**Background**

A builder of assembly cells for small pumps and valves buys its handling components under a yearly framework contract. It needs a pneumatic three-jaw parallel gripper that centres shafts gripped from outside and rings gripped in their bore. The customer screws on its own fingers. The maker is a precision machine shop for pneumatic components.

**Goals**

- Stroke of 3.9 mm per jaw. At 6 bar, 135 N per jaw opening and 115 N closing, at the finger threads.
- Hold a 1.8 kg workpiece by friction of 0.1 with a safety factor of two.
- Carry fingers of up to 150 g each that reach 60 mm above the jaw guides, and close in 51 ms.
- At rest, each jaw bears 150 N along the gripper's axis and 9 N m about any axis.
- Jaw play along the gripper's axis of 0.03 mm at most.
- Ten million cycles between greasings.

**Constraints**

- Body within a 50 mm circle, open jaws within 64 mm, height 88 mm, mass 310 g.
- Filtered air at 2 to 8 bar from the machine's 5/2 valve, through two M5 ports for fittings with 4 mm studs.
- Machine plate: three M4 screws and two 3 mm dowels on a 39 mm circle.
- Fingers: two M3 screws 6.5 mm apart with 5 mm centring sleeves, on either radial face of the jaw.
- Two standard 24 V cylinder switches in T-slots: mouth 5.2 mm, 6.5 mm inside, 4.9 mm deep.
- Indoors, 5 to 60 °C, with light coolant mist.
- Seals changed with ordinary hand tools.
- 3,000 a year at a works cost of €110. Dedicated tooling may cost €40,000 in all, and one fitter assembles each gripper.

# The design

## What the grip asks of the piston

The workpiece needs 1.8 × 9.81 × 2 / (3 × 0.1) = 118 N at each jaw, slightly more than the 115 N closing rating. The closing side is also the weaker one, because the rod takes area from it.

A plain guide costs force. The finger threads lie about 18.7 mm above the point where the jaw is pushed. With a jaw fully out, its guide is about 13 mm long. Each newton of grip therefore adds 2 × µ × 18.7 / 13 of drag: 0.29 N at a friction of 0.10, and 0.49 N at 0.17. I take off another 10 percent for seals and pins.

## Getting 135 N out of a 50 mm body

A 32 mm bore with a 12 mm rod gives 804 and 691 mm², so 483 N opening and 415 N closing at 6 bar. Shared by three jaws at equal travel, opening gives 161 × 0.9 / 1.29 = 112 N. That is too little, so the mechanism must multiply force.

| Choice | Taken | Alternative | Why the alternative loses |
|---|---|---|---|
| Bore | 32 mm | 40 mm, no multiplication | In a 50 mm body, the 4.9 mm switch slots leave 0.1 mm of wall |
| | | 25 mm | Even at a friction of 0.10, closing needs a ratio of about 2.2, so a rod arm of 12 mm inside a 12.5 mm radius |
| Extra force | Lever ratio | Second piston in tandem | A sealed piston and a partition of about 6 mm each, with 3.9 mm of stroke, add 16 mm to 78; 88 mm is the limit |
| Drive | Three bell cranks | Wedge with hooked slots | At the same travel its 35° faces leave at most 109 N at a friction of 0.17; a steeper wedge needs more stroke, and both need matched hooked faces ground |
| Jaw guide | Plain T-slot | Ball carriages | Three bought carriages would take too much of the €110 |

The cranks have arms of 8 mm to the rod and 5.6 mm to the jaw, a ratio of 1.43. They stand at right angles, so the ratio holds through the stroke. The piston travels 3.9 × 8 / 5.6 = 5.57 mm.

| Force per jaw at 6 bar | Opening | Closing |
|---|---|---|
| Before friction | 230 N | 197 N |
| At the threads, friction 0.10 | 161 N | 138 N |
| At the threads, friction 0.17 | 139 N | 119 N |
| 60 mm above the guide, friction 0.10 | 106 N | 91 N |

The ratio has an upper bound too. At 8 bar, 106 N becomes 141 N, and 141 × 60 mm is 8.5 N m on a guide rated for 9. With less friction, or with the jaws nearly closed, it can pass 9, so until the guides are proved for more, the longest fingers call for at most 9000 / 60 / 230 × 6 = 3.9 bar. The brief allows the full 8, so the guides must bear up to 230 × 8 / 6 × 60 mm = 18.4 N m, the moment without any friction. That is twice the load worked out below and too much for the slots' lips, which must be made thicker, then tested.

## Levers that must enter from below

The jaws stand out beyond the cap, and the cap's skirt runs unbroken beneath them. The cap must go on before the jaws, and the levers can only join the jaws afterwards. Pivots in the housing wall would by then be hidden behind the cap. So the levers hang in a separate carrier, which also forms the partition over the air chamber and guides the rod.

The carrier must pass the 32 mm bore, which leaves little metal round the pivots at radius 12. From pin hole to rim there is 2.2 mm at a cheek's inner face and 1.3 mm at its outer face. Moving the pivots inward would shorten the rod arm, so this wall has still to be worked out for the pins' press fit of up to 0.018 mm.

At 8 bar each lever takes 214 N from the rod and gives 306 N to the jaw. The 3 mm pin carries the resultant of 374 N in double shear: 374 / 14.1 = 26.5 MPa. If one jaw alone is blocked, its lever takes all 643 N and the pin sees 79 MPa. The lever itself then sees an estimated 325 MPa, still to be tested, and the guide up to 919 N × 60 mm = 55 N m with the longest fingers. Thicker lips alone can't bear that, so such fingers must be made to give way first. That is a mishap load, not one for every cycle.

## Guides that stay tight

With a jaw open, its flange bears on two strips of about 1.5 × 13.4 mm. A radial 9 N m gives 9000 / (3 × 13.4² / 6) = 100 MPa. It bends the 2.8 mm lips at about 100 × 1.5 × 1.2 / (2.8² / 6) = 138 MPa, half the 276 MPa at which 6061-T6 yields; 18.4 N m would give 282 MPa. About the vertical axis the neck's flanks see about 140 MPa. The jaw's neck, about 9 × 6 mm, sees 9000 / (9 × 6² / 6) = 167 MPa under a tangential moment.

The slots are hard anodised and gauged, then each set of three jaws is ground to its own housing. That gives 0.01 to 0.02 mm of play in height without holding every slot to a few microns. The price is that jaws are replaced as a matched set.

## Pieces and how they are made

| Piece | Material | Process and what it asks |
|---|---|---|
| Housing | 6061-T6 | Turned and milled from bar, honed, hard anodised; port reliefs let seals pass |
| Jaw, 3 | Stainless 420 | Investment cast with grinding stock on the foot; milled, hardened, ground |
| Lever, 3 | Sintered steel | Pressed in one flat profile; bore and heads sized, then hardened |
| Lever carrier | 6061-T6 | Turned, forks milled, pin holes reamed, hard anodised |
| Piston | Acetal | Turned, so no parting line crosses the seal groove |
| Piston rod | Stainless 420 | Turned from tempered bar, grooves milled, hardened, ground |
| Base plug | 6061-T6 | Turned, tapped, anodised |
| Cap, ring | PA6 | Moulded; the cap needs draft and snap beads |

Cost puts the tooling where it repeats: 9,000 jaws and 9,000 levers a year justify a wax die and a powder die. The other metal pieces come from bar without dedicated moulds. Mass settles the housing: it weighs about 115 g in aluminium, and in steel would alone exceed 310 g.

Bought parts are the lever pins, dowel, spring pin, two circlips, M5 screw and washer, magnet ring and five nitrile O-rings.

## Air in, switches outside

The ports sit 10.5 and 25 mm above the base, on a flat that leaves 5.6 mm of thread for the 4 mm stud. The piston seal stays between them in work. There are no wires or hoses inside. A magnet ring in the piston works the switches, whose leads leave at the base. The thinnest wall under pressure is 0.75 mm, between a switch slot and the upper circlip groove. As a 6.5 mm wide strip at 8 bar it sees about 30 MPa.

## Assembly and service

1. Fit the ring, then snap on the cap.
2. Push the greased jaws in against a boss under the cap, 0.5 mm inside their closed place.
3. Build the cartridge of carrier, rod, levers and pins. The rod's spring pin rests on the floor of its slot, which sets the lever heads under the jaws' slots.
4. Push the cartridge up the bore. Its dowel enters first, then the levers enter the jaws. Fit the circlip.
5. Fit the piston, stem seal, washer and screw, then the plug and outer circlip.

The spring pin and dowel hold the rod against the screw's 2.5 N m. With the hoses off, circlip pliers, a 4 mm key, long-nose pliers and an M3 screw reach four of the five seals from the base. Air at the lower port would push out a plain plug, but at 6 bar it would fire it at the fitter with about 500 N. So the plug has a blind M3 thread in a small boss on its outer face, by which the screw draws it out. At an estimated 1 N per millimetre, its seal drags with 102 N round the 32.5 mm seat, and 3 mm of thread bears that at about 102 / 14 = 7 MPa. The pliers then draw the piston by its lower boss, and the cartridge by the M5 screw, put back into the rod. For the rod seal, the three lever pins must also be driven out of the cartridge with a punch.

## Check against the brief

- **Stroke 3.9 mm:** met.
- **135 and 115 N:** met by calculation at a friction of 0.10, with 161 and 138 N. At 0.17 the 3 to 4 percent in hand hangs on my guess for seals and pins; to be tested. At 0.2, a dry guide, both fall short, with 131 N opening and 113 N closing, so the grease must be shown to last the ten million cycles.
- **1.8 kg:** missed with the longest fingers. At a friction of 0.10 it holds up to about 33 mm above the jaw's sole; at 60 mm the limit is about 1.4 kg, both at 6 bar. A stronger lever ratio doesn't fit: 1.9 would take a jaw arm of 4.2 mm, and the jaw's sole lies 4.7 mm above the pivot. These fingers need the full 8 bar instead, for 91 × 8 / 6 = 121 N. That is only 3 percent above the 118 N, so the hold must be tested once the guides bear that pressure. At a friction of 0.17 only 90 N would be left, and the 21 mm guide that would make up for it doesn't fit the 50 mm circle, so the buyer would have to be asked for shorter fingers.
- **51 ms with 150 g fingers:** to be tested. The ports have no restrictor and the levers stop the fingers, so the machine's exhaust throttles must set this time.
- **150 N and 9 N m at rest:** to be tested; the stresses above leave room.
- **Play 0.03 mm:** met when new, 0.02 mm at most; wear is to be measured in the life test.
- **Ten million cycles:** to be tested. There are no wipers, so chips must be kept off the guides.
- **Envelope:** met, with a 45 mm body, 58 mm over the corners of the open jaws and 78 mm height.
- **Mass:** met, 276 g.
- **2 to 8 bar:** missed with the longest fingers, which can overload the guides above 3.9 bar; with fingers of up to 9000 / 306 = 29 mm, to be tested at both ends. The plug's circlip bears on a 0.6 mm ledge, less than the standard 0.85 mm, at about 12 MPa.
- **5 to 60 °C:** piston clearance met, 0.3 mm against 0.11 mm of growth. Coolant mist is to be tested.
- **Plate, port, finger and switch interfaces:** met, with three M4 and two 3 mm holes on 39 mm, 5.6 mm of M5 thread, M3 threads 6.5 mm apart in 5 mm seats on both faces, and slots of 5.2, 6.5 and 4.9 mm.
- **Hand tools:** met for four of the five seals, as a screw draws out the plug; missed for the rod seal, which needs the lever pins driven out and pressed in again. The buyer has yet to be asked whether a spare cartridge would do.
- **€110 and €40,000 of tooling:** not costed, which must be done before release. Sintered levers, cast jaws, plain guides and bar-turned parts serve them. Assembly by one fitter is to be tried on the first build.

The model below still has guides worked out for only 9 N m. They hold up its release, and so does the untested hold at 8 bar, since a dropped workpiece can hurt someone.

design.py (build123d, millimetres) builds the pieces and their assembly, and ends with product, the parts list, where each made piece names the folder of its shop programs. Its other words: bodies: what moves as one, the first standing still; joins: how the copies of a body hold; joints: a tree, each at 0 in the pose drawn; flexible: thin and springy; stops: copies that meet at the end of a range; loops: pins that close a linkage; cables: drawn only; order: each copy with the way it comes from, and how far; show: about six seconds of the product at work; stands: false if it is held, hung or bolted down; mounted: what a wall, door or bench holds; along: threaded on before the wire is fixed; carries: the load of its use; yearly: how many are made in a year; spec: the ratings, loads, sizes and flows of such a product; drives: what moves each axis; tools: tool points with their payload; tolerances: datums, sizes and fits that matter, by piece.

FILE: design.py
"""Double-acting pneumatic three-jaw gripper, size 32, with its jaws closed.

Air under the piston lifts the rod. The rod rocks three bell cranks, and each
pushes its jaw outward in a T-slot. Air above the piston draws the jaws in.
"""

import math

from build123d import *


# General
STROKE = 3.9  # of each jaw
JAWS = 3
JAW_STEP = 360 / JAWS
PORT_SIDE = 210  # direction of the ports and of the first jaw
ANODISE_UM = 25  # hard coat; half grows outward on each face, so a slot or bore closes by its thickness
PLAY = 0.05  # of the rod's stem in the piston
GUIDE_PLAY = 0.015 + ANODISE_UM / 1000  # the flange runs with 0.01 to 0.02 in height; jaws are ground to their housing's coated slots
NECK_PLAY = 0.03 + ANODISE_UM / 1000  # the neck runs with 0.025 to 0.035, as its slot springs inward when long fingers grip a bore
GUIDE_PLACE = 0.02  # plus or minus, of each running face of a T-slot
ROD_PLAY = 0.045 + ANODISE_UM / 1000  # the rod runs with 0.045 in its reamed, coated bore
SLIP = 0.1  # of sealed seats where both pieces are anodised
EDGE = 0.3  # broken edges
LEAD, LEAD_L = 0.4, 0.8  # lead-in for seals and spigots: radial, axial
DRILL_POINT = 118

# Housing, outside
BODY_D = 45
SHOULDER_Z = 42
HOUSING_H = 60.6
SPIGOT_D = 42  # under the cap and ring
SNAP_Z, SNAP_W, SNAP_D = 46.5, 2.5, 41  # groove for the cap's beads
PORT_FACE = 22  # from the axis
PORT_FACE_Z = (5, 34)
PORT_Z = (10.5, 25)  # opens, closes
PORT_THREAD, PORT_DRILL = 5, 4.2  # ISO 16030 M5 port, tapped through the wall for a face-sealing fitting with a 4 mm stud
SENSOR_ANGLES = (60, -60)  # from the ports
SENSOR_MOUTH, SENSOR_W = 5.2, 6.5  # for standard T-slot cylinder switches
SENSOR_FLOOR, SENSOR_LIP = 17.6, 21.3  # from the axis
SENSOR_END_Z, SENSOR_LAND = 39.5, 21.1  # its end; the land above it, from the axis
SENSOR_CORNER = 1  # cutter's radius at the groove's end

# Housing, base
MOUNT_PCD = 39
MOUNT_ANGLES = (90, 210, 330)
MOUNT_THREAD, MOUNT_DRILL, MOUNT_THREAD_L, MOUNT_DRILL_L = 4, 3.3, 8, 10.2  # M4
LOCATE_ANGLES = (0, 180)
LOCATE_L = 4  # H8 holes for 3 mm ISO 2338 dowels
PIN_D, PIN_DRILL = 3, 2.8  # all pins and dowels
PRESS_D = PIN_D - 0.01  # reamed; holds an m6 pin with 0.008 to 0.018
REAM_RUNOUT = 0.6  # drilled beyond the reamer

# Housing, bore
BORE_D = 32  # honed
ROOF_Z = 50.3  # end of the bore
CENTRE_HOLE_D, CENTRE_HOLE_Z = 13, 53.9  # blind; clears the rod's crown
SEAT_D = 32.5  # for the base plug; leaves its circlip a lip of 0.6 (DIN 472: 0.85), loaded to 12 MPa
SEAT_CONE_L = 0.4  # stops the plug and leads the seals into the bore
RELIEF_D, RELIEF_W = BORE_D + 2 * LEAD, 4.8  # at each port, so that the seals pass clear of its thread
RUNOUT_Z = 42  # the same relief from here to the roof, for the hone and the levers' hubs
CLIP_GROOVE_D, CLIP_GROOVE_W = 33.7, 1.3  # DIN 472 for a 32 ring
CLIP_Z = (1.8, 29.2)  # under the plug, under the carrier
CLIP_T, CLIP_BACK, CLIP_LUG, CLIP_EYE = 1.2, 3.2, 5.4, 2.5  # DIN 472 32 x 1.2
CLIP_ECCENTRIC, CLIP_EYE_ANGLE = 0.7, 24

# Jaw and its T-slot
HEIGHT = 78
JAW_R = 24.6  # outer face, closed
JAW_W, JAW_T = 10, 8
SOLE_Z = 52
JAW_H = HEIGHT - SOLE_Z
FLANGE_H = 5.8
FOOT_H = HOUSING_H - SOLE_Z
NECK_W = 6
FOOT_L, NOSE_ROUND, NOSE_RAMP = 21.8, 1.5, 1  # the closed noses all but meet; the ramp clears the rod's crown
HEEL = 1.7  # bevel under the outer face
JAW_EDGE = 0.15
POST_ROOT = 2  # the post flares into the foot, under the cap
NECK_ROOT, GUIDE_ROOT = 0.75, 0.2  # radii of a guide groove: under the post, and on the ground flange
LIP_TOP, LIP_EDGE = 0.45, GUIDE_ROOT  # chamfers over and under the slot's lips, which clear those radii
POST_Z = FOOT_H + 0.3  # the post clears the housing's top
JAW_FLANGE, JAW_NECK = FLANGE_H - GUIDE_PLAY, NECK_W - NECK_PLAY
INSTEP_Z = FOOT_H - 0.2  # top of the foot, inward of the post
TEE_W = JAW_W + 0.3
WINDOW_R, WINDOW_Z, WINDOW_CORNER = 18, 49.5, 1.5  # the lever's way through the slot's floor
HOME_GAP = 0.5  # a jaw that is pushed home stands so far inside its closed place, ready for its lever
FINGER_TOP, FINGER_PITCH = 3.5, 6.5
FINGER_Z = (JAW_H - FINGER_TOP, JAW_H - FINGER_TOP - FINGER_PITCH)
FINGER_THREAD, FINGER_DRILL, FINGER_SINK = 3, 2.5, 3.5  # M3, countersunk
SLEEVE_D, SLEEVE_L, SLEEVE_EDGE = 5, 1.3, 0.2

# Cap and ring
RING_H = 3
RING_BORE = SPIGOT_D + 0.2
CAP_Z = SHOULDER_Z + RING_H
CAP_H = 18
CAP_ROUND = 0.5
CAP_WALL, CAP_ROOF, CAP_ROOT = 1.2, 1.5, 0.4  # skirt, roof and inside corner
DRAFT = 0.7  # of the cap's walls and notches
NOTCH_W, NOTCH_R, NOTCH_Z = 10.4, 15.2, 51.5
BEAD_ANGLE, BEAD_LAND, BEAD_RAMP = 24, 0.2, 1
BEAD_Z = SNAP_Z + SNAP_W - 0.1 - CAP_Z  # its square ledge, above the rim
TAB_T, TAB_W, TAB_H = 0.8, 2.7, 3  # clocks the cap in the dowel's hole
HOME_D, HOME_WALL = 2 * (JAW_R - FOOT_L - HOME_GAP), 0.8  # boss that the jaws are pushed home against

# Lever: its ratio makes up for the drag of seals, pins and guides; one alone bears the piston's whole force
PIVOT_R, PIVOT_Z = 12, 47.3  # as far in from the carrier's rim as the rod's arm allows
ROD_ARM, JAW_ARM = 8, 5.6
ROD_TAPER, JAW_TAPER = 14, 18  # degrees by which the back of each arm leans in from the hub
WEB_AT_ROD, WEB_AT_JAW = 0.6, 4  # the web between the arms: its height at the rod's head and over the pivot
LEVER_T, HUB_D = 5.6, 6.2
LEVER_BORE = PIN_D + 0.02
DRIVE_W = 5  # groove in the rod and slot in the jaw
HEAD_D, HEAD_TIP = DRIVE_W - 0.02, 1.4  # sized; with the pin's play a free jaw has 0.06 of backlash
LEVER_ROOT, LEVER_ROUND = 1.5, 0.6  # behind the heads, at their tips
SWING = math.degrees(math.asin(STROKE / 2 / JAW_ARM))  # to each side of upright
ROD_REACH, JAW_REACH = (arm * math.cos(math.radians(SWING)) for arm in (ROD_ARM, JAW_ARM))
LIFT = STROKE * ROD_ARM / JAW_ARM  # the piston's travel for one stroke of the jaws
OVERTRAVEL = 0.05  # of the piston at each end, for the play at the lever's heads and pin
DRIVE_X = PIVOT_R - STROKE / 2 - JAW_R  # middle of the jaw's slot, from its outer face
DRIVE_DEPTH, DRIVE_CORNER = 3.2, 1

# Lever carrier: the partition over the air chamber, with a fork for each lever
END_PLAY = 0.2  # lets the circlip always enter its groove
CARRIER_Z = CLIP_Z[1] + CLIP_T + END_PLAY
CARRIER_H = ROOF_Z - CARRIER_Z
CARRIER_D = BORE_D - SLIP
FORK_GAP, FORK_GAP_H = LEVER_T + 0.2, 9.5  # for the lever
FORK_W, FORK_H, FORK_R, FORK_ROUND = 12, 6.5, 8.7, 1.5  # a notch on each side starts the pin's hole square
LEVER_PIN_L = 16  # stands out of both cheeks; the bore shuts it in
CARRIER_SEAL_Z = 2  # both grooves, above the underside
DOWEL_R, DOWEL_ANGLE = 10, 60
DOWEL_L, DOWEL_SEAT = 12, 5  # enters the housing before the levers do
DOWEL_HOLE, DOWEL_MOUTH = 3.1, 4.3

# O-rings as bore and cord; their grooves as diameter and width
PISTON_SEAL, PISTON_GROOVE = (28.5, 2), (28.5, 2.65)
ROD_SEAL, ROD_GROOVE = (12, 2), (15.3, 2.65)
CARRIER_SEAL, CARRIER_GROOVE = (29.5, 1.5), (29.6, 2.15)
PLUG_SEAL, PLUG_GROOVE = (30, 1.5), (30.1, 2.15)
STEM_SEAL, STEM_GROOVE = (8, 1.5), (10.4, 2)

# Base plug
PLUG_Z = CLIP_Z[0] + CLIP_T
PLUG_H, PLUG_SEAL_Z = 4.1, 0.9
FLOOR_Z = PLUG_Z + PLUG_H  # of the air chamber
PLUG_D = SEAT_D - SLIP
PULL_BOSS_D, PULL_BOSS_H = 8, 1.5  # on the outer face, inside the circlip and clear of the machine's plate
PULL_THREAD, PULL_DRILL, PULL_THREAD_L, PULL_DRILL_L = 3, 2.5, 3, 4  # blind M3; a screw draws the plug out without air

# Piston: its bosses land on the plug and on the carrier
PISTON_Z = FLOOR_Z + OVERTRAVEL
PISTON_H = CARRIER_Z - OVERTRAVEL - LIFT - PISTON_Z
PISTON_D = BORE_D - 0.3  # acetal outgrows the bore by 0.11 at 60 C
BOSS_D, BOSS_H, SKIRT_H = 20, 5.2, 8.7
PISTON_SEAL_Z, MAGNET_Z = 6.4, 10.1  # the seal stays between the ports' reliefs
MAGNET_OD, MAGNET_ID, MAGNET_H, MAGNET_SPLIT = 31, 26, 2.5, 0.5
MAGNET_GROOVE = (MAGNET_ID, MAGNET_H + 0.15)
RECESS_D, RECESS_L = 15.5, 7  # takes the screw's head

# Piston rod and its screw
ROD_Z = PISTON_Z + PISTON_H  # its shoulder
ROD_BORE = 12
ROD_D = ROD_BORE - ROD_PLAY
STEM_BORE, STEM_ROOT = 8, 0.4
STEM_D, STEM_L = STEM_BORE - PLAY, PISTON_H - RECESS_L
WAIST_R, WAIST_ROUND = 2.25, 1  # three cross grooves leave a three-sided waist: floor from the axis, root radius
CROWN_H, CROWN_BEVEL = 3, 2
WAIST_Z = PIVOT_Z - LIFT / 2 - DRIVE_W / 2 - ROD_Z
ROD_L = WAIST_Z + DRIVE_W + CROWN_H
STOP_PIN_L, STOP_PIN_WALL, STOP_PIN_SLIT = 10, 0.6, 0.4  # ISO 8752 3 x 10
STOP_PIN_SEAT, STOP_PIN_Z = 7.5, WAIST_Z - 3.1  # squares the grooves to the levers, and holds the rod while its screw is turned
STOP_PIN_FREE = 3.5  # ISO 8752: the most that it measures outside its hole
STOP_SLOT_W, STOP_SLOT_R = STOP_PIN_FREE + 0.1, 10  # in the carrier; when coated, it still clears the pin's sprung end
STOP_SLOT_Z = ROD_Z + STOP_PIN_Z - PIN_D / 2 - HOME_GAP * ROD_ARM / JAW_ARM  # its floor sets the levers to the jaws' home
SCREW_D, SCREW_L, SCREW_HEAD, SCREW_KEY = 5, 10, 8.5, 4  # ISO 4762 M5 x 10
SCREW_DRILL, SCREW_THREAD_L, SCREW_DRILL_L = 4.2, 10.5, 13
WASHER_OD, WASHER_ID, WASHER_T = 15, 5.3, 1.2  # DIN 9021 M5

ON_BASE = (Align.CENTER, Align.CENTER, Align.MIN)
FROM_AXIS = (Align.MIN, Align.CENTER, Align.MIN)


def polar(radius, angle, z=0):
    return (radius * math.cos(math.radians(angle)), radius * math.sin(math.radians(angle)), z)


def point_length(d):
    """Length of a twist drill's point."""
    return d / 2 / math.tan(math.radians(DRILL_POINT / 2))


def section(points, plane=Plane.XZ):
    """A closed outline; on the usual plane its points are (radius, z)."""
    with BuildSketch(plane) as sketch:
        with BuildLine():
            Polyline(*points, close=True)
        make_face()
    return sketch.sketch


def groove(size, z, open_d):
    """Section of a ring groove (diameter, width) from z upward that opens to the diameter open_d."""
    d, width = size
    return section([(d / 2, z), (open_d / 2, z), (open_d / 2, z + width), (d / 2, z + width)])


def blind_hole(d, length, drill, drill_length):
    """A tapped or reamed hole along +Z, with the drilled hole beyond it."""
    with BuildPart() as hole:
        revolve(section([(0, 0), (d / 2, 0), (d / 2, length), (drill / 2, length), (drill / 2, drill_length),
                         (0, drill_length + point_length(drill))]), Axis.Z)
    return hole.part


def sensor_groove():
    """The room for a T-slot switch on the +X side, open at the base."""
    depth = BODY_D / 2 - SENSOR_FLOOR
    with BuildPart() as room:
        with BuildSketch(Plane.YZ.offset(SENSOR_FLOOR)) as mouth:
            Rectangle(SENSOR_MOUTH, SENSOR_END_Z, align=(Align.CENTER, Align.MIN))
            fillet(mouth.vertices().group_by(Axis.Y)[-1], SENSOR_CORNER)
        extrude(amount=depth)
        with BuildSketch(Plane.YZ.offset(SENSOR_FLOOR)):
            SlotOverall(2 * (SENSOR_END_Z - SENSOR_CORNER), SENSOR_W, rotation=90)
        extrude(amount=SENSOR_LIP - SENSOR_FLOOR)
        extrude(section(SENSOR_FLARE, Plane.XY), SHOULDER_Z, dir=(0, 0, 1))
        # Shallow land between the groove's end and the ring
        with Locations((SENSOR_LAND, 0, 0)):
            Box(depth, SENSOR_MOUTH, SHOULDER_Z, align=FROM_AXIS)
    return room.part


def jaw_guide():
    """The room for one jaw on the +X side: T-slot, lead-in and the lever's window."""
    neck, under = NECK_W / 2, SOLE_Z + FLANGE_H
    lip = [(neck + LIP_EDGE, under), (neck, under + LIP_EDGE), (neck, HOUSING_H - LIP_TOP), (neck + LIP_TOP, HOUSING_H)]
    with BuildPart() as room:
        with BuildSketch(Plane.XY.offset(SOLE_Z)):
            with Locations((BODY_D / 4, 0)):
                SlotCenterToCenter(BODY_D / 2, TEE_W)
        extrude(amount=FLANGE_H)
        extrude(section(lip + [(-y, z) for y, z in lip[::-1]], Plane.YZ), BODY_D / 2, dir=(1, 0, 0))
        extrude(section(GUIDE_MOUTH, Plane.XY.offset(SOLE_Z)), FOOT_H, dir=(0, 0, 1))
        with BuildSketch(Plane.XY.offset(WINDOW_Z)):
            RectangleRounded(WINDOW_R, NECK_W, WINDOW_CORNER, align=(Align.MIN, Align.CENTER))
        extrude(amount=SOLE_Z - WINDOW_Z)
    return room.part


# Turned outlines as (radius, z), from the underside up
HOUSING_BODY = [(BODY_D / 2 - EDGE, 0), (BODY_D / 2, EDGE), (BODY_D / 2, SHOULDER_Z - JAW_EDGE)]
HOUSING_SPIGOT = [(BODY_D / 2 - JAW_EDGE, SHOULDER_Z), (SPIGOT_D / 2, SHOULDER_Z),
                  (SPIGOT_D / 2, HOUSING_H - LEAD_L), (SPIGOT_D / 2 - LEAD, HOUSING_H)]
HOUSING_SEAT = [(SEAT_D / 2 + LEAD, 0), (SEAT_D / 2, LEAD_L), (SEAT_D / 2, FLOOR_Z - SEAT_CONE_L), (BORE_D / 2, FLOOR_Z)]
PORT_RELIEFS = [[(BORE_D / 2, z - RELIEF_W / 2 - LEAD_L), (RELIEF_D / 2, z - RELIEF_W / 2),
                 (RELIEF_D / 2, z + RELIEF_W / 2), (BORE_D / 2, z + RELIEF_W / 2 + LEAD_L)] for z in PORT_Z]
BORE_RUNOUT = [(BORE_D / 2, RUNOUT_Z - LEAD_L), (RELIEF_D / 2, RUNOUT_Z), (RELIEF_D / 2, ROOF_Z)]
HOUSING_BORE = [*HOUSING_SEAT, *PORT_RELIEFS[0], *PORT_RELIEFS[1], *BORE_RUNOUT, (CENTRE_HOLE_D / 2, ROOF_Z),
                (CENTRE_HOLE_D / 2, CENTRE_HOLE_Z), (0, CENTRE_HOLE_Z + point_length(CENTRE_HOLE_D))]
CLIP_BORES = (SEAT_D, BORE_D)

# In plan: the lead-in of a neck slot, and the broken lips of a sensor groove
GUIDE_MOUTH = [(SPIGOT_D / 2 - LEAD_L, -NECK_W / 2), (SPIGOT_D / 2 + LEAD_L, -NECK_W / 2 - 2 * LEAD),
               (SPIGOT_D / 2 + LEAD_L, NECK_W / 2 + 2 * LEAD), (SPIGOT_D / 2 - LEAD_L, NECK_W / 2)]
SENSOR_BREAK = math.sqrt(BODY_D ** 2 - SENSOR_MOUTH ** 2) / 2 - JAW_EDGE
SENSOR_FLARE = [(SENSOR_BREAK, -SENSOR_MOUTH / 2), (SENSOR_BREAK + 1, -SENSOR_MOUTH / 2 - 1),
                (SENSOR_BREAK + 1, SENSOR_MOUTH / 2 + 1), (SENSOR_BREAK, SENSOR_MOUTH / 2)]


def make_housing():
    """Origin: middle of the base. The ports and the first jaw lie on +X."""
    with BuildPart() as housing:
        revolve(section(HOUSING_BODY + HOUSING_SPIGOT + [(0, HOUSING_H)] + HOUSING_BORE[::-1]), Axis.Z)
        revolve(groove((SNAP_D, SNAP_W), SNAP_Z, BODY_D), Axis.Z, mode=Mode.SUBTRACT)
        # Circlip grooves; a ramp on the unloaded flank lets the seals pass
        for z, d in zip(CLIP_Z, CLIP_BORES):
            revolve(groove((CLIP_GROOVE_D, CLIP_GROOVE_W), z, CENTRE_HOLE_D), Axis.Z, mode=Mode.SUBTRACT)
            flank = z + CLIP_GROOVE_W
            revolve(section([(d / 2, flank), (d / 2 + LEAD, flank), (d / 2, flank + LEAD_L)]), Axis.Z, mode=Mode.SUBTRACT)
        with PolarLocations(0, JAWS):
            add(jaw_guide(), mode=Mode.SUBTRACT)
        with Locations(*[Rot(0, 0, angle) for angle in SENSOR_ANGLES]):
            add(sensor_groove(), mode=Mode.SUBTRACT)
        # Port face and ports
        with Locations((PORT_FACE, 0, PORT_FACE_Z[0])):
            Box(BODY_D, BODY_D, PORT_FACE_Z[1] - PORT_FACE_Z[0], align=FROM_AXIS, mode=Mode.SUBTRACT)
        with Locations(Plane.YZ.offset(PORT_FACE)):
            with Locations(*[(0, z) for z in PORT_Z]):
                Hole(PORT_THREAD / 2, PORT_FACE)
        # Mounting threads and dowel holes
        with Locations(*[polar(MOUNT_PCD / 2, angle) for angle in MOUNT_ANGLES]):
            add(blind_hole(MOUNT_THREAD, MOUNT_THREAD_L, MOUNT_DRILL, MOUNT_DRILL_L), mode=Mode.SUBTRACT)
        with Locations(*[polar(MOUNT_PCD / 2, angle) for angle in LOCATE_ANGLES]):
            add(blind_hole(PIN_D, LOCATE_L, PIN_DRILL, LOCATE_L + REAM_RUNOUT), mode=Mode.SUBTRACT)
        # One hole clocks the carrier from below and the cap from above
        with Locations(Pos(polar(DOWEL_R, DOWEL_ANGLE, ROOF_Z)) * Rot(180, 0, 0)):
            CounterSinkHole(DOWEL_HOLE / 2, DOWEL_MOUTH / 2, HOUSING_H - ROOF_Z, 90)
    return housing.part


# The jaw from its side, as (x, z)
JAW_SIDE = [(-HEEL, 0), (0, HEEL), (0, JAW_H), (-JAW_T, JAW_H), (-JAW_T, INSTEP_Z), (-FOOT_L, INSTEP_Z),
            (-FOOT_L, NOSE_RAMP), (-FOOT_L + NOSE_RAMP, 0)]


def shape_foot(blank, stock=0, guide_root=GUIDE_ROOT, neck_root=NECK_ROOT):
    """Gives a jaw's blank its nose, guide grooves and drive slot; a casting keeps stock on the faces that run."""
    neck, flange = JAW_NECK / 2 + stock, JAW_FLANGE + stock
    with BuildPart() as foot:
        add(blank)
        # Round corners at the nose
        with BuildSketch():
            with Locations((-FOOT_L, 0)):
                RectangleRounded(2 * FOOT_L, JAW_W, NOSE_ROUND, align=(Align.MIN, Align.CENTER))
        extrude(amount=2 * JAW_H, both=True, mode=Mode.INTERSECT)
        # A guide groove in each flank; the flange's edge is broken along the flank and round the nose
        with BuildSketch(Plane.YZ) as grooves:
            with Locations((neck, flange)):
                Rectangle(JAW_W, POST_Z - flange, align=Align.MIN)
            fillet(grooves.vertices().sort_by_distance((neck, POST_Z, 0))[0], neck_root)
            mirror(about=Plane.YZ)
        extrude(amount=2 * FOOT_L, both=True, mode=Mode.SUBTRACT)
        level = foot.edges().filter_by(lambda edge: all(abs(v.Z - flange) < 1e-3 for v in edge.vertices()))
        chamfer([edge for edge in level if abs(edge.center().Y) > neck + 1e-3 and edge.center().X < -HEEL], EDGE + stock)
        roots = foot.edges().filter_by(Axis.X).filter_by(lambda edge: abs(abs(edge.center().Y) - neck) < 1e-3)
        fillet([edge for edge in roots if edge.center().Z < flange + 1e-3], guide_root)
        # Cross slot for the lever's head, with a lead-in on both sides
        with BuildSketch(Plane.XZ):
            with Locations((DRIVE_X, 0)):
                RectangleRounded(DRIVE_W - 2 * stock, 2 * DRIVE_DEPTH, DRIVE_CORNER)
            with Locations((DRIVE_X, -1)):
                Trapezoid(DRIVE_W + 2 * (EDGE + 1), 1 + EDGE + stock, 45, align=(Align.CENTER, Align.MIN))
        extrude(amount=JAW_W / 2, both=True, mode=Mode.SUBTRACT)
    return foot.part


def make_jaw():
    """Origin: under the middle of the outer face, level with the sole. +X is outward."""
    with BuildPart() as blank:
        extrude(section(JAW_SIDE), JAW_W / 2, both=True)
        fillet(blank.edges().sort_by_distance((-JAW_T, 0, INSTEP_Z))[0], POST_ROOT)
        chamfer([edge for edge in blank.edges() if edge.center().Z > INSTEP_Z + POST_ROOT], JAW_EDGE)
    with BuildPart() as jaw:
        add(shape_foot(blank.part))
        # Finger threads, with a sleeve seat at both ends
        for face in (Plane.YZ, Plane((-JAW_T, 0, 0), (0, -1, 0), (-1, 0, 0))):
            with Locations(face), Locations(*[(0, z) for z in FINGER_Z]):
                CounterSinkHole(SLEEVE_D / 2, SLEEVE_D / 2 + SLEEVE_EDGE, SLEEVE_L, 90)
                with Locations((0, 0, -SLEEVE_L)):
                    CounterSinkHole(FINGER_THREAD / 2, FINGER_SINK / 2, JAW_T, 90)
    return jaw.part


def cap_room():
    """The hollow of the cap, without beads, boss and tab. Origin: middle of the rim."""
    with BuildPart() as room:
        with BuildSketch():
            Circle(BODY_D / 2 - CAP_WALL)
        extrude(amount=CAP_H - CAP_ROOF, taper=DRAFT)
        fillet(room.edges().sort_by(Axis.Z)[-1], CAP_ROOT)
    return room.part


def make_cap():
    """Origin: middle of the rim. The first notch lies on +X."""
    wall, tip = BODY_D / 2 - CAP_WALL, SNAP_D / 2
    under_roof = Plane((0, 0, CAP_H - CAP_ROOF), (1, 0, 0), (0, 0, -1))
    with BuildPart() as cap:
        with BuildSketch():
            Circle(BODY_D / 2)
        extrude(amount=CAP_H, taper=DRAFT)
        fillet(cap.edges().sort_by(Axis.Z)[-1], CAP_ROUND)
        add(cap_room(), mode=Mode.SUBTRACT)
        # A notch for each jaw
        with BuildSketch(Plane.XY.offset(NOTCH_Z - CAP_Z)):
            with PolarLocations(NOTCH_R, JAWS):
                Rectangle(BODY_D / 2, NOTCH_W, align=(Align.MIN, Align.CENTER))
        extrude(amount=CAP_H, taper=-DRAFT, mode=Mode.SUBTRACT)
        # A snap bead under each notch, through which the mould forms its square ledge
        bead = [(wall, BEAD_Z - BEAD_LAND - BEAD_RAMP), (wall, BEAD_Z), (tip, BEAD_Z), (tip, BEAD_Z - BEAD_LAND)]
        for k in range(JAWS):
            revolve(section(bead, Plane.XZ.rotated((0, 0, k * JAW_STEP - BEAD_ANGLE / 2))), Axis.Z, BEAD_ANGLE)
        # Hollow boss between the jaws' noses, and clocking tab
        with BuildSketch(under_roof):
            Circle(HOME_D / 2)
            with Locations(polar(DOWEL_R, -DOWEL_ANGLE)):
                Rectangle(TAB_T, TAB_W)
        extrude(amount=TAB_H, taper=DRAFT)
        with BuildSketch(under_roof):
            Circle(HOME_D / 2 - HOME_WALL)
        extrude(amount=TAB_H, taper=-DRAFT, mode=Mode.SUBTRACT)
        roots = cap.edges().filter_by_position(Axis.Z, CAP_H - CAP_ROOF - SLIP, CAP_H - CAP_ROOF + SLIP)
        fillet([edge for edge in roots if math.hypot((edge @ 0).X, (edge @ 0).Y) < DOWEL_R + TAB_W], CAP_ROOT)
    return cap.part


def make_ring():
    """Origin: middle of the underside."""
    with BuildPart() as ring:
        Cylinder(BODY_D / 2, RING_H, align=ON_BASE)
        Hole(RING_BORE / 2)
        chamfer(ring.edges().filter_by(GeomType.CIRCLE).group_by(SortBy.RADIUS)[0], EDGE)
    return ring.part


def make_lever():
    """Bell crank. Origin: middle of the pivot; the long arm (-X) goes to the rod, the short one (+Y) to the jaw."""
    rod_back, jaw_back = ((HUB_D / 2 - arm * math.sin(math.radians(taper))) / math.cos(math.radians(taper))
                          for arm, taper in ((ROD_ARM, ROD_TAPER), (JAW_ARM, JAW_TAPER)))
    with BuildPart() as lever:
        with BuildSketch() as outline:
            # Hub, both arms and the web between them
            with BuildLine():
                hub = CenterArc((0, 0), HUB_D / 2, -90 - ROD_TAPER, 90 + ROD_TAPER + JAW_TAPER)
                Polyline(hub @ 1, (jaw_back, JAW_ARM), (0, JAW_ARM), (0, WEB_AT_JAW), (-ROD_ARM, WEB_AT_ROD), (-ROD_ARM, -rod_back), hub @ 0)
            make_face()
            # Round heads with flat tips
            for angle, arm in ((90, JAW_ARM), (180, ROD_ARM)):
                with Locations(Rot(0, 0, angle) * Pos(arm, 0)):
                    Circle(HEAD_D / 2)
                    with Locations((HEAD_TIP, 0)):
                        Rectangle(HEAD_D, HEAD_D, align=(Align.MIN, Align.CENTER), mode=Mode.SUBTRACT)
            fillet([v for v in outline.vertices() if v.X < -ROD_ARM or v.Y > JAW_ARM], LEVER_ROUND)
            fillet([v for v in outline.vertices() if -ROD_ARM < v.X and v.Y < JAW_ARM and Vector(v).length > HUB_D / 2 + 1e-3], LEVER_ROOT)
        extrude(amount=LEVER_T / 2, both=True)
        Hole(LEVER_BORE / 2)
    return lever.part


def make_lever_carrier():
    """Origin: middle of the underside. The first fork lies on +X."""
    outer, inner = CARRIER_D / 2, ROD_BORE / 2
    with BuildPart() as carrier:
        revolve(section([(inner + EDGE, 0), (outer - EDGE, 0), (outer, EDGE), (outer, CARRIER_H - LEAD_L),
                         (outer - LEAD, CARRIER_H), (inner + EDGE, CARRIER_H), (inner, CARRIER_H - EDGE), (inner, EDGE)]), Axis.Z)
        revolve(groove(CARRIER_GROOVE, CARRIER_SEAL_Z, BORE_D), Axis.Z, mode=Mode.SUBTRACT)
        revolve(groove(ROD_GROOVE, CARRIER_SEAL_Z, ROD_D), Axis.Z, mode=Mode.SUBTRACT)
        # Three forks: slot, a notch on each side, pin hole
        with Locations((0, 0, CARRIER_H - FORK_GAP_H)), PolarLocations(0, JAWS):
            Box(BORE_D, FORK_GAP, FORK_GAP_H, align=FROM_AXIS, mode=Mode.SUBTRACT)
        with BuildSketch(Plane.XY.offset(CARRIER_H)):
            with PolarLocations(FORK_R, JAWS), GridLocations(0, FORK_W + outer, 1, 2):
                RectangleRounded(outer, outer, FORK_ROUND, align=(Align.MIN, Align.CENTER))
        extrude(amount=-FORK_H, mode=Mode.SUBTRACT)
        with PolarLocations(PIVOT_R, JAWS), Locations((0, 0, PIVOT_Z - CARRIER_Z)):
            Cylinder(PRESS_D / 2, FORK_W, rotation=(90, 0, 0), mode=Mode.SUBTRACT)
        # Slot for the rod's stop pin, opposite the first fork
        with BuildSketch(Plane.XY.offset(STOP_SLOT_Z - CARRIER_Z)):
            SlotOverall(STOP_SLOT_R, STOP_SLOT_W, align=(Align.MAX, Align.CENTER))
        extrude(amount=CARRIER_H, mode=Mode.SUBTRACT)
        # The dowel stands in the face that bears on the housing, and so takes the piston screw's torque in shear
        with Locations(Pos(polar(DOWEL_R, DOWEL_ANGLE, CARRIER_H)) * Rot(180, 0, 0)):
            add(blind_hole(PRESS_D, DOWEL_SEAT, PIN_DRILL, DOWEL_SEAT + REAM_RUNOUT), mode=Mode.SUBTRACT)
    return carrier.part


PISTON_UNDER = [(BOSS_D / 2 - EDGE, 0), (BOSS_D / 2, EDGE), (BOSS_D / 2, BOSS_H), (PISTON_D / 2 - EDGE, BOSS_H), (PISTON_D / 2, BOSS_H + EDGE)]
PISTON_OVER = [(PISTON_D / 2, BOSS_H + SKIRT_H - LEAD), (PISTON_D / 2 - LEAD, BOSS_H + SKIRT_H), (BOSS_D / 2, BOSS_H + SKIRT_H),
               (BOSS_D / 2, PISTON_H - EDGE), (BOSS_D / 2 - EDGE, PISTON_H)]
PISTON_BORE = [(RECESS_D / 2 + EDGE, 0), (RECESS_D / 2, EDGE), (RECESS_D / 2, RECESS_L), (STEM_GROOVE[0] / 2 + EDGE, RECESS_L),
               (STEM_GROOVE[0] / 2, RECESS_L + EDGE), (STEM_GROOVE[0] / 2, RECESS_L + STEM_GROOVE[1]), (STEM_BORE / 2, RECESS_L + STEM_GROOVE[1])]


def make_piston():
    """Origin: middle of the face that lands on the plug."""
    mouth = [(STEM_BORE / 2 + LEAD, PISTON_H), (STEM_BORE / 2, PISTON_H - LEAD)]
    with BuildPart() as piston:
        revolve(section(PISTON_UNDER + PISTON_OVER + mouth + PISTON_BORE[::-1]), Axis.Z)
        revolve(groove(PISTON_GROOVE, PISTON_SEAL_Z, BORE_D), Axis.Z, mode=Mode.SUBTRACT)
        revolve(groove(MAGNET_GROOVE, MAGNET_Z, BORE_D), Axis.Z, mode=Mode.SUBTRACT)
    return piston.part


ROD_STEM = [(STEM_D / 2 - LEAD, -STEM_L), (STEM_D / 2, -STEM_L + LEAD), (STEM_D / 2, 0), (ROD_D / 2 - EDGE, 0), (ROD_D / 2, LEAD_L)]


def make_piston_rod():
    """Origin: middle of the shoulder that the piston bears on. The first groove lies on +X, the stop pin on -X."""
    r, top = ROD_D / 2, WAIST_Z + DRIVE_W
    with BuildPart() as rod:
        revolve(section([(0, -STEM_L), *ROD_STEM, (r, WAIST_Z - EDGE), (r - EDGE, WAIST_Z), (r - EDGE, top), (r, top + EDGE),
                         (r, ROD_L - CROWN_BEVEL), (r - CROWN_BEVEL, ROD_L), (0, ROD_L)]), Axis.Z)
        fillet(rod.edges().filter_by(GeomType.CIRCLE).filter_by_position(Axis.Z, -PLAY, PLAY).sort_by(SortBy.RADIUS)[0], STEM_ROOT)
        # A cross groove for each lever
        for k in range(JAWS):
            with BuildSketch(Plane.XZ.rotated((0, 0, k * JAW_STEP))):
                with Locations((WAIST_R, WAIST_Z)):
                    RectangleRounded(ROD_D, DRIVE_W, WAIST_ROUND, align=Align.MIN)
            extrude(amount=ROD_D, both=True, mode=Mode.SUBTRACT)
        with Locations((0, 0, -STEM_L)):
            add(blind_hole(SCREW_D, SCREW_THREAD_L, SCREW_DRILL, SCREW_DRILL_L), mode=Mode.SUBTRACT)
        with Locations(Pos(STOP_PIN_SEAT - r, 0, STOP_PIN_Z) * Rot(0, -90, 0)):
            Cylinder(PIN_D / 2, STOP_PIN_L, align=ON_BASE, mode=Mode.SUBTRACT)
    return rod.part


# The plug's cone stands back from its seat, so that the circlip always enters its groove
PLUG_RIM = [(PLUG_D / 2 - EDGE, 0), (PLUG_D / 2, EDGE), (PLUG_D / 2, PLUG_H - SEAT_CONE_L - SLIP), (BORE_D / 2 - SLIP, PLUG_H)]


def make_base_plug():
    """Origin: middle of the outer face, from which the boss stands out downward."""
    boss = [(0, -PULL_BOSS_H), (PULL_BOSS_D / 2 - EDGE, -PULL_BOSS_H), (PULL_BOSS_D / 2, EDGE - PULL_BOSS_H), (PULL_BOSS_D / 2, 0)]
    with BuildPart() as plug:
        revolve(section([*boss, *PLUG_RIM, (0, PLUG_H)]), Axis.Z)
        revolve(groove(PLUG_GROOVE, PLUG_SEAL_Z, SEAT_D), Axis.Z, mode=Mode.SUBTRACT)
        with Locations((0, 0, -PULL_BOSS_H)):
            add(blind_hole(PULL_THREAD, PULL_THREAD_L, PULL_DRILL, PULL_DRILL_L), mode=Mode.SUBTRACT)
    return plug.part


def make_circlip():
    """DIN 472 ring as it sits in its groove, open toward +X."""
    outer = CLIP_GROOVE_D / 2
    eyes = [polar(outer - CLIP_LUG / 2 - LEAD, s * CLIP_EYE_ANGLE) for s in (1, -1)]
    with BuildPart() as clip:
        with BuildSketch():
            Circle(outer)
            with Locations((CLIP_ECCENTRIC, 0)):
                Circle(outer - CLIP_BACK + CLIP_ECCENTRIC, mode=Mode.SUBTRACT)
            Polygon((0, 0), polar(BODY_D, -CLIP_EYE_ANGLE), polar(BODY_D, CLIP_EYE_ANGLE), align=None, mode=Mode.SUBTRACT)
            with Locations(*eyes):
                Circle(CLIP_LUG / 2 - LEAD)
                Circle(CLIP_EYE / 2, mode=Mode.SUBTRACT)
        extrude(amount=CLIP_T)
    return clip.part


def make_o_ring(bore, cord):
    # Drawn round, though each is squeezed by 12 to 20%
    with BuildPart() as ring:
        Torus((bore + cord) / 2, cord / 2)
    return ring.part


def make_magnet_ring():
    with BuildPart() as magnet:
        Cylinder(MAGNET_OD / 2, MAGNET_H, align=ON_BASE)
        Hole(MAGNET_ID / 2)
        Box(MAGNET_OD, MAGNET_SPLIT, MAGNET_H, align=FROM_AXIS, mode=Mode.SUBTRACT)
    return magnet.part


def make_pin(length):
    with BuildPart() as pin:
        Cylinder(PIN_D / 2, length, align=ON_BASE)
        chamfer(pin.edges().filter_by(GeomType.CIRCLE), EDGE)
    return pin.part


def make_stop_pin():
    with BuildPart() as pin:
        add(make_pin(STOP_PIN_L))
        Hole(PIN_D / 2 - STOP_PIN_WALL)
        Box(PIN_D, STOP_PIN_SLIT, STOP_PIN_L, align=FROM_AXIS, mode=Mode.SUBTRACT)
    return pin.part


def make_screw():
    with BuildPart() as screw:
        Cylinder(SCREW_HEAD / 2, SCREW_D, align=ON_BASE)
        with Locations((0, 0, -SCREW_L)):
            Cylinder(SCREW_D / 2, SCREW_L, align=ON_BASE)
        ends = screw.edges().filter_by(GeomType.CIRCLE).sort_by(Axis.Z)
        chamfer([ends[0], ends[-1]], LEAD)
        with BuildSketch(Plane.XY.offset(SCREW_D)):
            RegularPolygon(SCREW_KEY / 2, 6, major_radius=False)
        extrude(amount=-SCREW_D / 2, mode=Mode.SUBTRACT)
    return screw.part


def make_washer():
    with BuildPart() as washer:
        Cylinder(WASHER_OD / 2, WASHER_T, align=ON_BASE)
        Hole(WASHER_ID / 2)
    return washer.part


JAW_ANGLES = [PORT_SIDE + k * JAW_STEP for k in range(JAWS)]

if __name__ == "__main__":
    jaw, lever, lever_pin, circlip = make_jaw(), make_lever(), make_pin(LEVER_PIN_L), make_circlip()
    sides = [Rot(0, 0, angle) for angle in JAW_ANGLES]
    front, washer_z = sides[0], PISTON_Z + RECESS_L - WASHER_T
    assembly = Compound(children=[
        front * make_housing(),  # Housing-1
        front * Pos(0, 0, SHOULDER_Z) * make_ring(),  # Ring-1
        front * Pos(0, 0, CAP_Z) * make_cap(),  # Cap-1
        *[side * Pos(JAW_R, 0, SOLE_Z) * jaw for side in sides],  # Jaw
        front * Pos(0, 0, CARRIER_Z) * make_lever_carrier(),  # Lever carrier-1
        *[side * Pos(PIVOT_R, 0, PIVOT_Z) * Rot(90, 0, 0) * Rot(0, 0, SWING) * lever for side in sides],  # Lever
        *[side * Pos(PIVOT_R, LEVER_PIN_L / 2, PIVOT_Z) * Rot(90, 0, 0) * lever_pin for side in sides],  # Lever pin
        front * Pos(polar(DOWEL_R, DOWEL_ANGLE, ROOF_Z - DOWEL_SEAT)) * make_pin(DOWEL_L),  # Carrier dowel-1
        Pos(0, 0, CARRIER_Z + CARRIER_SEAL_Z + CARRIER_GROOVE[1] / 2) * make_o_ring(*CARRIER_SEAL),  # Carrier seal-1
        Pos(0, 0, CARRIER_Z + CARRIER_SEAL_Z + ROD_GROOVE[1] / 2) * make_o_ring(*ROD_SEAL),  # Rod seal-1
        front * Pos(0, 0, ROD_Z) * make_piston_rod(),  # Piston rod-1
        front * Pos(STOP_PIN_SEAT - ROD_D / 2, 0, ROD_Z + STOP_PIN_Z) * Rot(0, -90, 0) * make_stop_pin(),  # Stop pin-1
        Pos(0, 0, PISTON_Z) * make_piston(),  # Piston-1
        Pos(0, 0, PISTON_Z + PISTON_SEAL_Z + PISTON_GROOVE[1] / 2) * make_o_ring(*PISTON_SEAL),  # Piston seal-1
        Pos(0, 0, PISTON_Z + RECESS_L + STEM_GROOVE[1] / 2) * make_o_ring(*STEM_SEAL),  # Stem seal-1
        Pos(0, 0, PISTON_Z + MAGNET_Z) * make_magnet_ring(),  # Magnet ring-1
        Pos(0, 0, washer_z) * make_washer(),  # Piston washer-1
        Pos(0, 0, washer_z) * Rot(180, 0, 0) * make_screw(),  # Piston screw-1
        Pos(0, 0, PLUG_Z) * make_base_plug(),  # Base plug-1
        Pos(0, 0, PLUG_Z + PLUG_SEAL_Z + PLUG_GROOVE[1] / 2) * make_o_ring(*PLUG_SEAL),  # Plug seal-1
        *[Pos(0, 0, z) * circlip for z in CLIP_Z],  # Circlip
    ])

# Ratings
RATED_BAR, MOST_BAR = 6, 8
CLOSING_AREA = math.pi / 4 * (BORE_D ** 2 - ROD_BORE ** 2)
OPENING_AREA = math.pi / 4 * BORE_D ** 2
OPENING_GRIP = 135  # N at each jaw at the rated pressure, 115 closing; reached with friction of up to 0.17 in guides and levers
JAW_FZ = 150  # N along the axis, on each jaw
JAW_MOMENT, FINGER_L = 9000, 60  # N mm on each guide at rest; the finger length at which it is tried
CLOSING_TIME = 0.051  # s
FINGER_KG, WORK_KG = 0.15, 1.8
NUMBERED = list(enumerate(JAW_ANGLES, 1))
UP, DOWN = [0, 0, 1], [0, 0, -1]


def finger_point(angle):
    """Middle of a jaw's two finger threads."""
    return polar(JAW_R - JAW_T / 2, angle, SOLE_Z + sum(FINGER_Z) / 2)


def guide_faces(angle):
    """A point on each running face of one T-slot: the floor, the underside of a lip, and both flanks of the neck."""
    beside, under = (NECK_W + JAW_W) / 4, SOLE_Z + FLANGE_H
    faces = [(beside, SOLE_Z), (beside, under), *[(s * NECK_W / 2, (under + HOUSING_H) / 2) for s in (1, -1)]]
    return [tuple(Vector(PIVOT_R, y, z).rotate(Axis.Z, angle)) for y, z in faces]


def o_ring(size):
    return {"bought": "ORING {:g}x{:g}".format(*size), "material": "rubber NBR", "finish": "black rubber"}


product = {
    "name": "Pneumatic three-jaw gripper, size 32",
    "yearly": 3000,
    "pieces": {
        "Housing": {"folder": "housing", "material": "aluminium 6061-T6", "finish": "aluminium"},
        "Jaw": {"folder": "jaw", "material": "stainless steel 420", "finish": "stainless steel"},
        "Cap": {"folder": "cap", "material": "PA6", "finish": "#38393a plastic"},
        "Ring": {"folder": "ring", "material": "PA6", "finish": "#0091dc plastic"},
        "Lever": {"folder": "lever", "material": "sintered steel", "finish": "steel"},
        "Lever carrier": {"folder": "lever_carrier", "material": "aluminium 6061-T6", "finish": "aluminium"},
        "Piston": {"folder": "piston", "material": "acetal (POM)", "finish": "white plastic"},
        "Piston rod": {"folder": "piston_rod", "material": "stainless steel 420", "finish": "stainless steel",
                       "threads": [{"male": False, "d": SCREW_D, "pitch": 0.8,
                                    "from": [0, 0, -STEM_L], "to": [0, 0, SCREW_THREAD_L - STEM_L]}]},
        "Base plug": {"folder": "base_plug", "material": "aluminium 6061-T6", "finish": "aluminium"},
        "Lever pin": {"bought": f"ISO 8734 hardened dowel pin {PIN_D} m6 x {LEVER_PIN_L}", "material": "bearing steel 100Cr6", "finish": "steel", "grams": 0.9},
        "Carrier dowel": {"bought": f"ISO2338 {PIN_D}x{DOWEL_L}"},
        "Stop pin": {"bought": f"ISO 8752 spring pin {PIN_D} x {STOP_PIN_L}", "material": "spring steel", "finish": "blackened steel", "grams": 0.3},
        "Circlip": {"bought": "DIN 472 internal circlip 32 x 1.2", "material": "spring steel", "finish": "blackened steel", "grams": 2.2, "flexible": True},
        # Tightened to 2.5 N m and locked with medium-strength thread locker, which is not drawn
        "Piston screw": {"bought": f"ISO4762 M{SCREW_D}x{SCREW_L}"},
        "Piston washer": {"bought": "DIN 9021 wide washer M5, 200 HV", "material": "stainless steel 304", "finish": "stainless steel", "grams": 1.5},
        "Magnet ring": {"bought": f"rubber-bonded ferrite magnet ring {MAGNET_OD} x {MAGNET_ID} x {MAGNET_H}, split",
                        "material": "rubber NBR", "finish": "#4a3b34 plastic", "grams": 2},
        "Piston seal": o_ring(PISTON_SEAL),
        "Rod seal": o_ring(ROD_SEAL),
        "Carrier seal": o_ring(CARRIER_SEAL),
        "Plug seal": o_ring(PLUG_SEAL),
        "Stem seal": o_ring(STEM_SEAL),
    },
    # From their floor and the bore, the T-slots stay within the jaws' grinding stock; they are gauged after the coat
    "tolerances": {
        "Housing": {"general": "ISO 2768-mK", "datums": [guide_faces(0)[0], (0, 0, CARRIER_Z + CARRIER_SEAL_Z)],
                    "features": [{"at": point, "place": GUIDE_PLACE} for k in range(JAWS) for point in guide_faces(k * JAW_STEP)]},
    },
    "bodies": {
        "housing": ["Housing-1"],
        "piston": ["Piston-1", "Piston rod-1", "Stop pin-1", "Piston seal-1", "Stem seal-1", "Magnet ring-1", "Piston washer-1", "Piston screw-1"],
        **{f"lever {n}": [f"Lever-{n}"] for n, _ in NUMBERED},
        **{f"jaw {n}": [f"Jaw-{n}"] for n, _ in NUMBERED},
    },
    "joins": [
        ["Cap-1", "Housing-1", "snap"],
        # The circlips are closed with pliers and spring out into their grooves
        ["Circlip-1", "Housing-1", "snap"],
        ["Circlip-2", "Housing-1", "snap"],
        ["Stop pin-1", "Piston rod-1", "press"],
        ["Carrier dowel-1", "Lever carrier-1", "press"],
        *[[f"Lever pin-{n}", "Lever carrier-1", "press"] for n, _ in NUMBERED],
    ],
    "joints": [
        {"name": "piston", "type": "slide", "on": "housing", "moves": "piston", "at": [0, 0, CARRIER_Z], "axis": UP, "range": [0, LIFT]},
        *[{"name": f"lever {n}", "type": "hinge", "on": "housing", "moves": f"lever {n}",
           "at": polar(PIVOT_R, a, PIVOT_Z), "axis": polar(1, a + 90), "range": [0, 2 * SWING]} for n, a in NUMBERED],
        *[{"name": f"jaw {n}", "type": "slide", "on": "housing", "moves": f"jaw {n}",
           "at": polar(JAW_R - FOOT_L / 2, a, SOLE_Z + FLANGE_H / 2), "axis": polar(1, a), "range": [0, STROKE]} for n, a in NUMBERED],
    ],
    # Each lever has one head in the rod's groove and one in its jaw's slot
    "loops": [
        *[{"between": ["piston", f"lever {n}"], "type": "slot", "at": polar(PIVOT_R - ROD_REACH, a, PIVOT_Z - LIFT / 2),
           "axis": polar(1, a + 90), "along": polar(1, a)} for n, a in NUMBERED],
        *[{"between": [f"jaw {n}", f"lever {n}"], "type": "slot", "at": polar(PIVOT_R - STROKE / 2, a, PIVOT_Z + JAW_REACH),
           "axis": polar(1, a + 90), "along": UP} for n, a in NUMBERED],
    ],
    "stops": [
        {"joint": "piston", "at": 0, "between": ["Piston-1", "Base plug-1"]},
        {"joint": "piston", "at": LIFT, "between": ["Piston-1", "Lever carrier-1"]},
    ],
    # Rated on the weaker, closing side of the piston
    "drives": [{"joint": "piston", "by": ["Housing-1", "Piston-1"], "rated": round(CLOSING_AREA * RATED_BAR / 10),
                "peak": round(CLOSING_AREA * MOST_BAR / 10), "speed": round(LIFT / CLOSING_TIME), "brake": False}],
    "tools": [{"on": f"Jaw-{n}", "at": finger_point(a), "payload_kg": FINGER_KG + WORK_KG / JAWS} for n, a in NUMBERED],
    # Supply: air at 2 to 8 bar from the machine's 5/2 valve; the lower port opens, the upper one closes.
    # There is no electric rail. The machine's own 24 V switches slide into the T-grooves and read the magnet ring.
    "cables": [],
    # The cap's skirt runs under the jaws: cap first, then each jaw of the housing's own set home against its boss, then the levers from below.
    # With the stop pin on the floor of its slot the levers' heads stand under the jaws' slots; the dowel leads them in.
    "order": [
        {"put": ["Housing-1"]},
        {"put": ["Ring-1"], "from": UP, "travel": 25},
        {"put": ["Cap-1"], "from": UP, "travel": 25},
        *[{"put": [f"Jaw-{n}"], "from": polar(1, a), "travel": 25} for n, a in NUMBERED],
        {"group": "rod", "steps": [
            {"put": ["Piston rod-1"]},
            {"put": ["Stop pin-1"], "from": polar(-1, PORT_SIDE), "travel": 20},
        ]},
        {"group": "cartridge", "steps": [
            {"put": ["Lever carrier-1"]},
            {"put": ["Rod seal-1"], "from": DOWN, "travel": 10},
            {"put": ["Carrier seal-1"], "from": DOWN, "travel": 10},
            {"put": ["@rod"], "from": UP, "travel": 40},
            *[{"put": [f"Lever-{n}"], "from": polar(1, a), "travel": 20} for n, a in NUMBERED],
            *[{"put": [f"Lever pin-{n}"], "from": polar(1, a + 90), "travel": 25} for n, a in NUMBERED],
            {"put": ["Carrier dowel-1"], "from": UP, "travel": 25},
        ]},
        {"put": ["@cartridge"], "from": DOWN, "travel": 60},
        {"put": ["Circlip-2"], "from": DOWN, "travel": 35},
        {"group": "piston", "steps": [
            {"put": ["Piston-1"]},
            {"put": ["Piston seal-1"], "from": DOWN, "travel": 10},
            {"put": ["Magnet ring-1"], "from": UP, "travel": 12},
        ]},
        {"put": ["@piston"], "from": DOWN, "travel": 30},
        {"put": ["Stem seal-1"], "from": DOWN, "travel": 20},
        {"put": ["Piston washer-1"], "from": DOWN, "travel": 20},
        {"put": ["Piston screw-1"], "from": DOWN, "travel": 30},
        {"group": "plug", "steps": [
            {"put": ["Base plug-1"]},
            {"put": ["Plug seal-1"], "from": UP, "travel": 8},
        ]},
        {"put": ["@plug"], "from": DOWN, "travel": 12},
        {"put": ["Circlip-1"], "from": DOWN, "travel": 8},
    ],
    "show": [
        {"move": {"piston": LIFT}, "seconds": 1},
        {"move": {"piston": 0.5}, "seconds": 0.8},
        {"move": {"piston": 0.5}, "seconds": 0.5},
        {"move": {"piston": LIFT}, "seconds": 0.8},
        {"move": {"piston": 0}, "seconds": 0.8},
        {"move": {"piston": LIFT - 0.5}, "seconds": 0.8},
        {"move": {"piston": LIFT - 0.5}, "seconds": 0.5},
        {"move": {"piston": 0}, "seconds": 0.8},
    ],
    "stands": False,
    "mounted": ["Housing-1"],
    "carries": [{"on": [f"Jaw-{n}"], "newtons": JAW_FZ} for n, _ in NUMBERED],
    "spec": {
        "grams": 276,
        "size": [None, None, HEIGHT],
        "mates": [["Housing-1", "M5"], ["Housing-1", "M4"], ["Housing-1", f"PCD {MOUNT_PCD}"], *[[f"Jaw-{n}", "M3"] for n, _ in NUMBERED]],
        # Each jaw has a third of the piston's force
        "work": [{"drive": "piston", "by": "fluid", "out": f"jaw {n}", "travel": STROKE, "newtons": OPENING_GRIP,
                  "rated": round(OPENING_AREA * RATED_BAR / 10 / JAWS)} for n, _ in NUMBERED],
        "loads": [
            {"in": "Housing-1", "bar": MOST_BAR},
            *[{"on": f"Jaw-{n}", "newtons": OPENING_GRIP * MOST_BAR / RATED_BAR, "way": polar(-1, a), "at": finger_point(a)}
              for n, a in NUMBERED],
            *[{"on": "Jaw-1", "newtons": JAW_MOMENT / FINGER_L, "way": polar(-1, PORT_SIDE + turn),
               "at": polar(JAW_R - JAW_T / 2, PORT_SIDE, SOLE_Z + FLANGE_H / 2 + FINGER_L)} for turn in (0, 90)],
        ],
        "flows": [{"of": "air", "bar": MOST_BAR, "in": polar(PORT_FACE - 2, PORT_SIDE, z), "out": polar(BORE_D / 2 - 3, PORT_SIDE, z), "bore": 1.5}
                  for z in PORT_Z],
    },
}
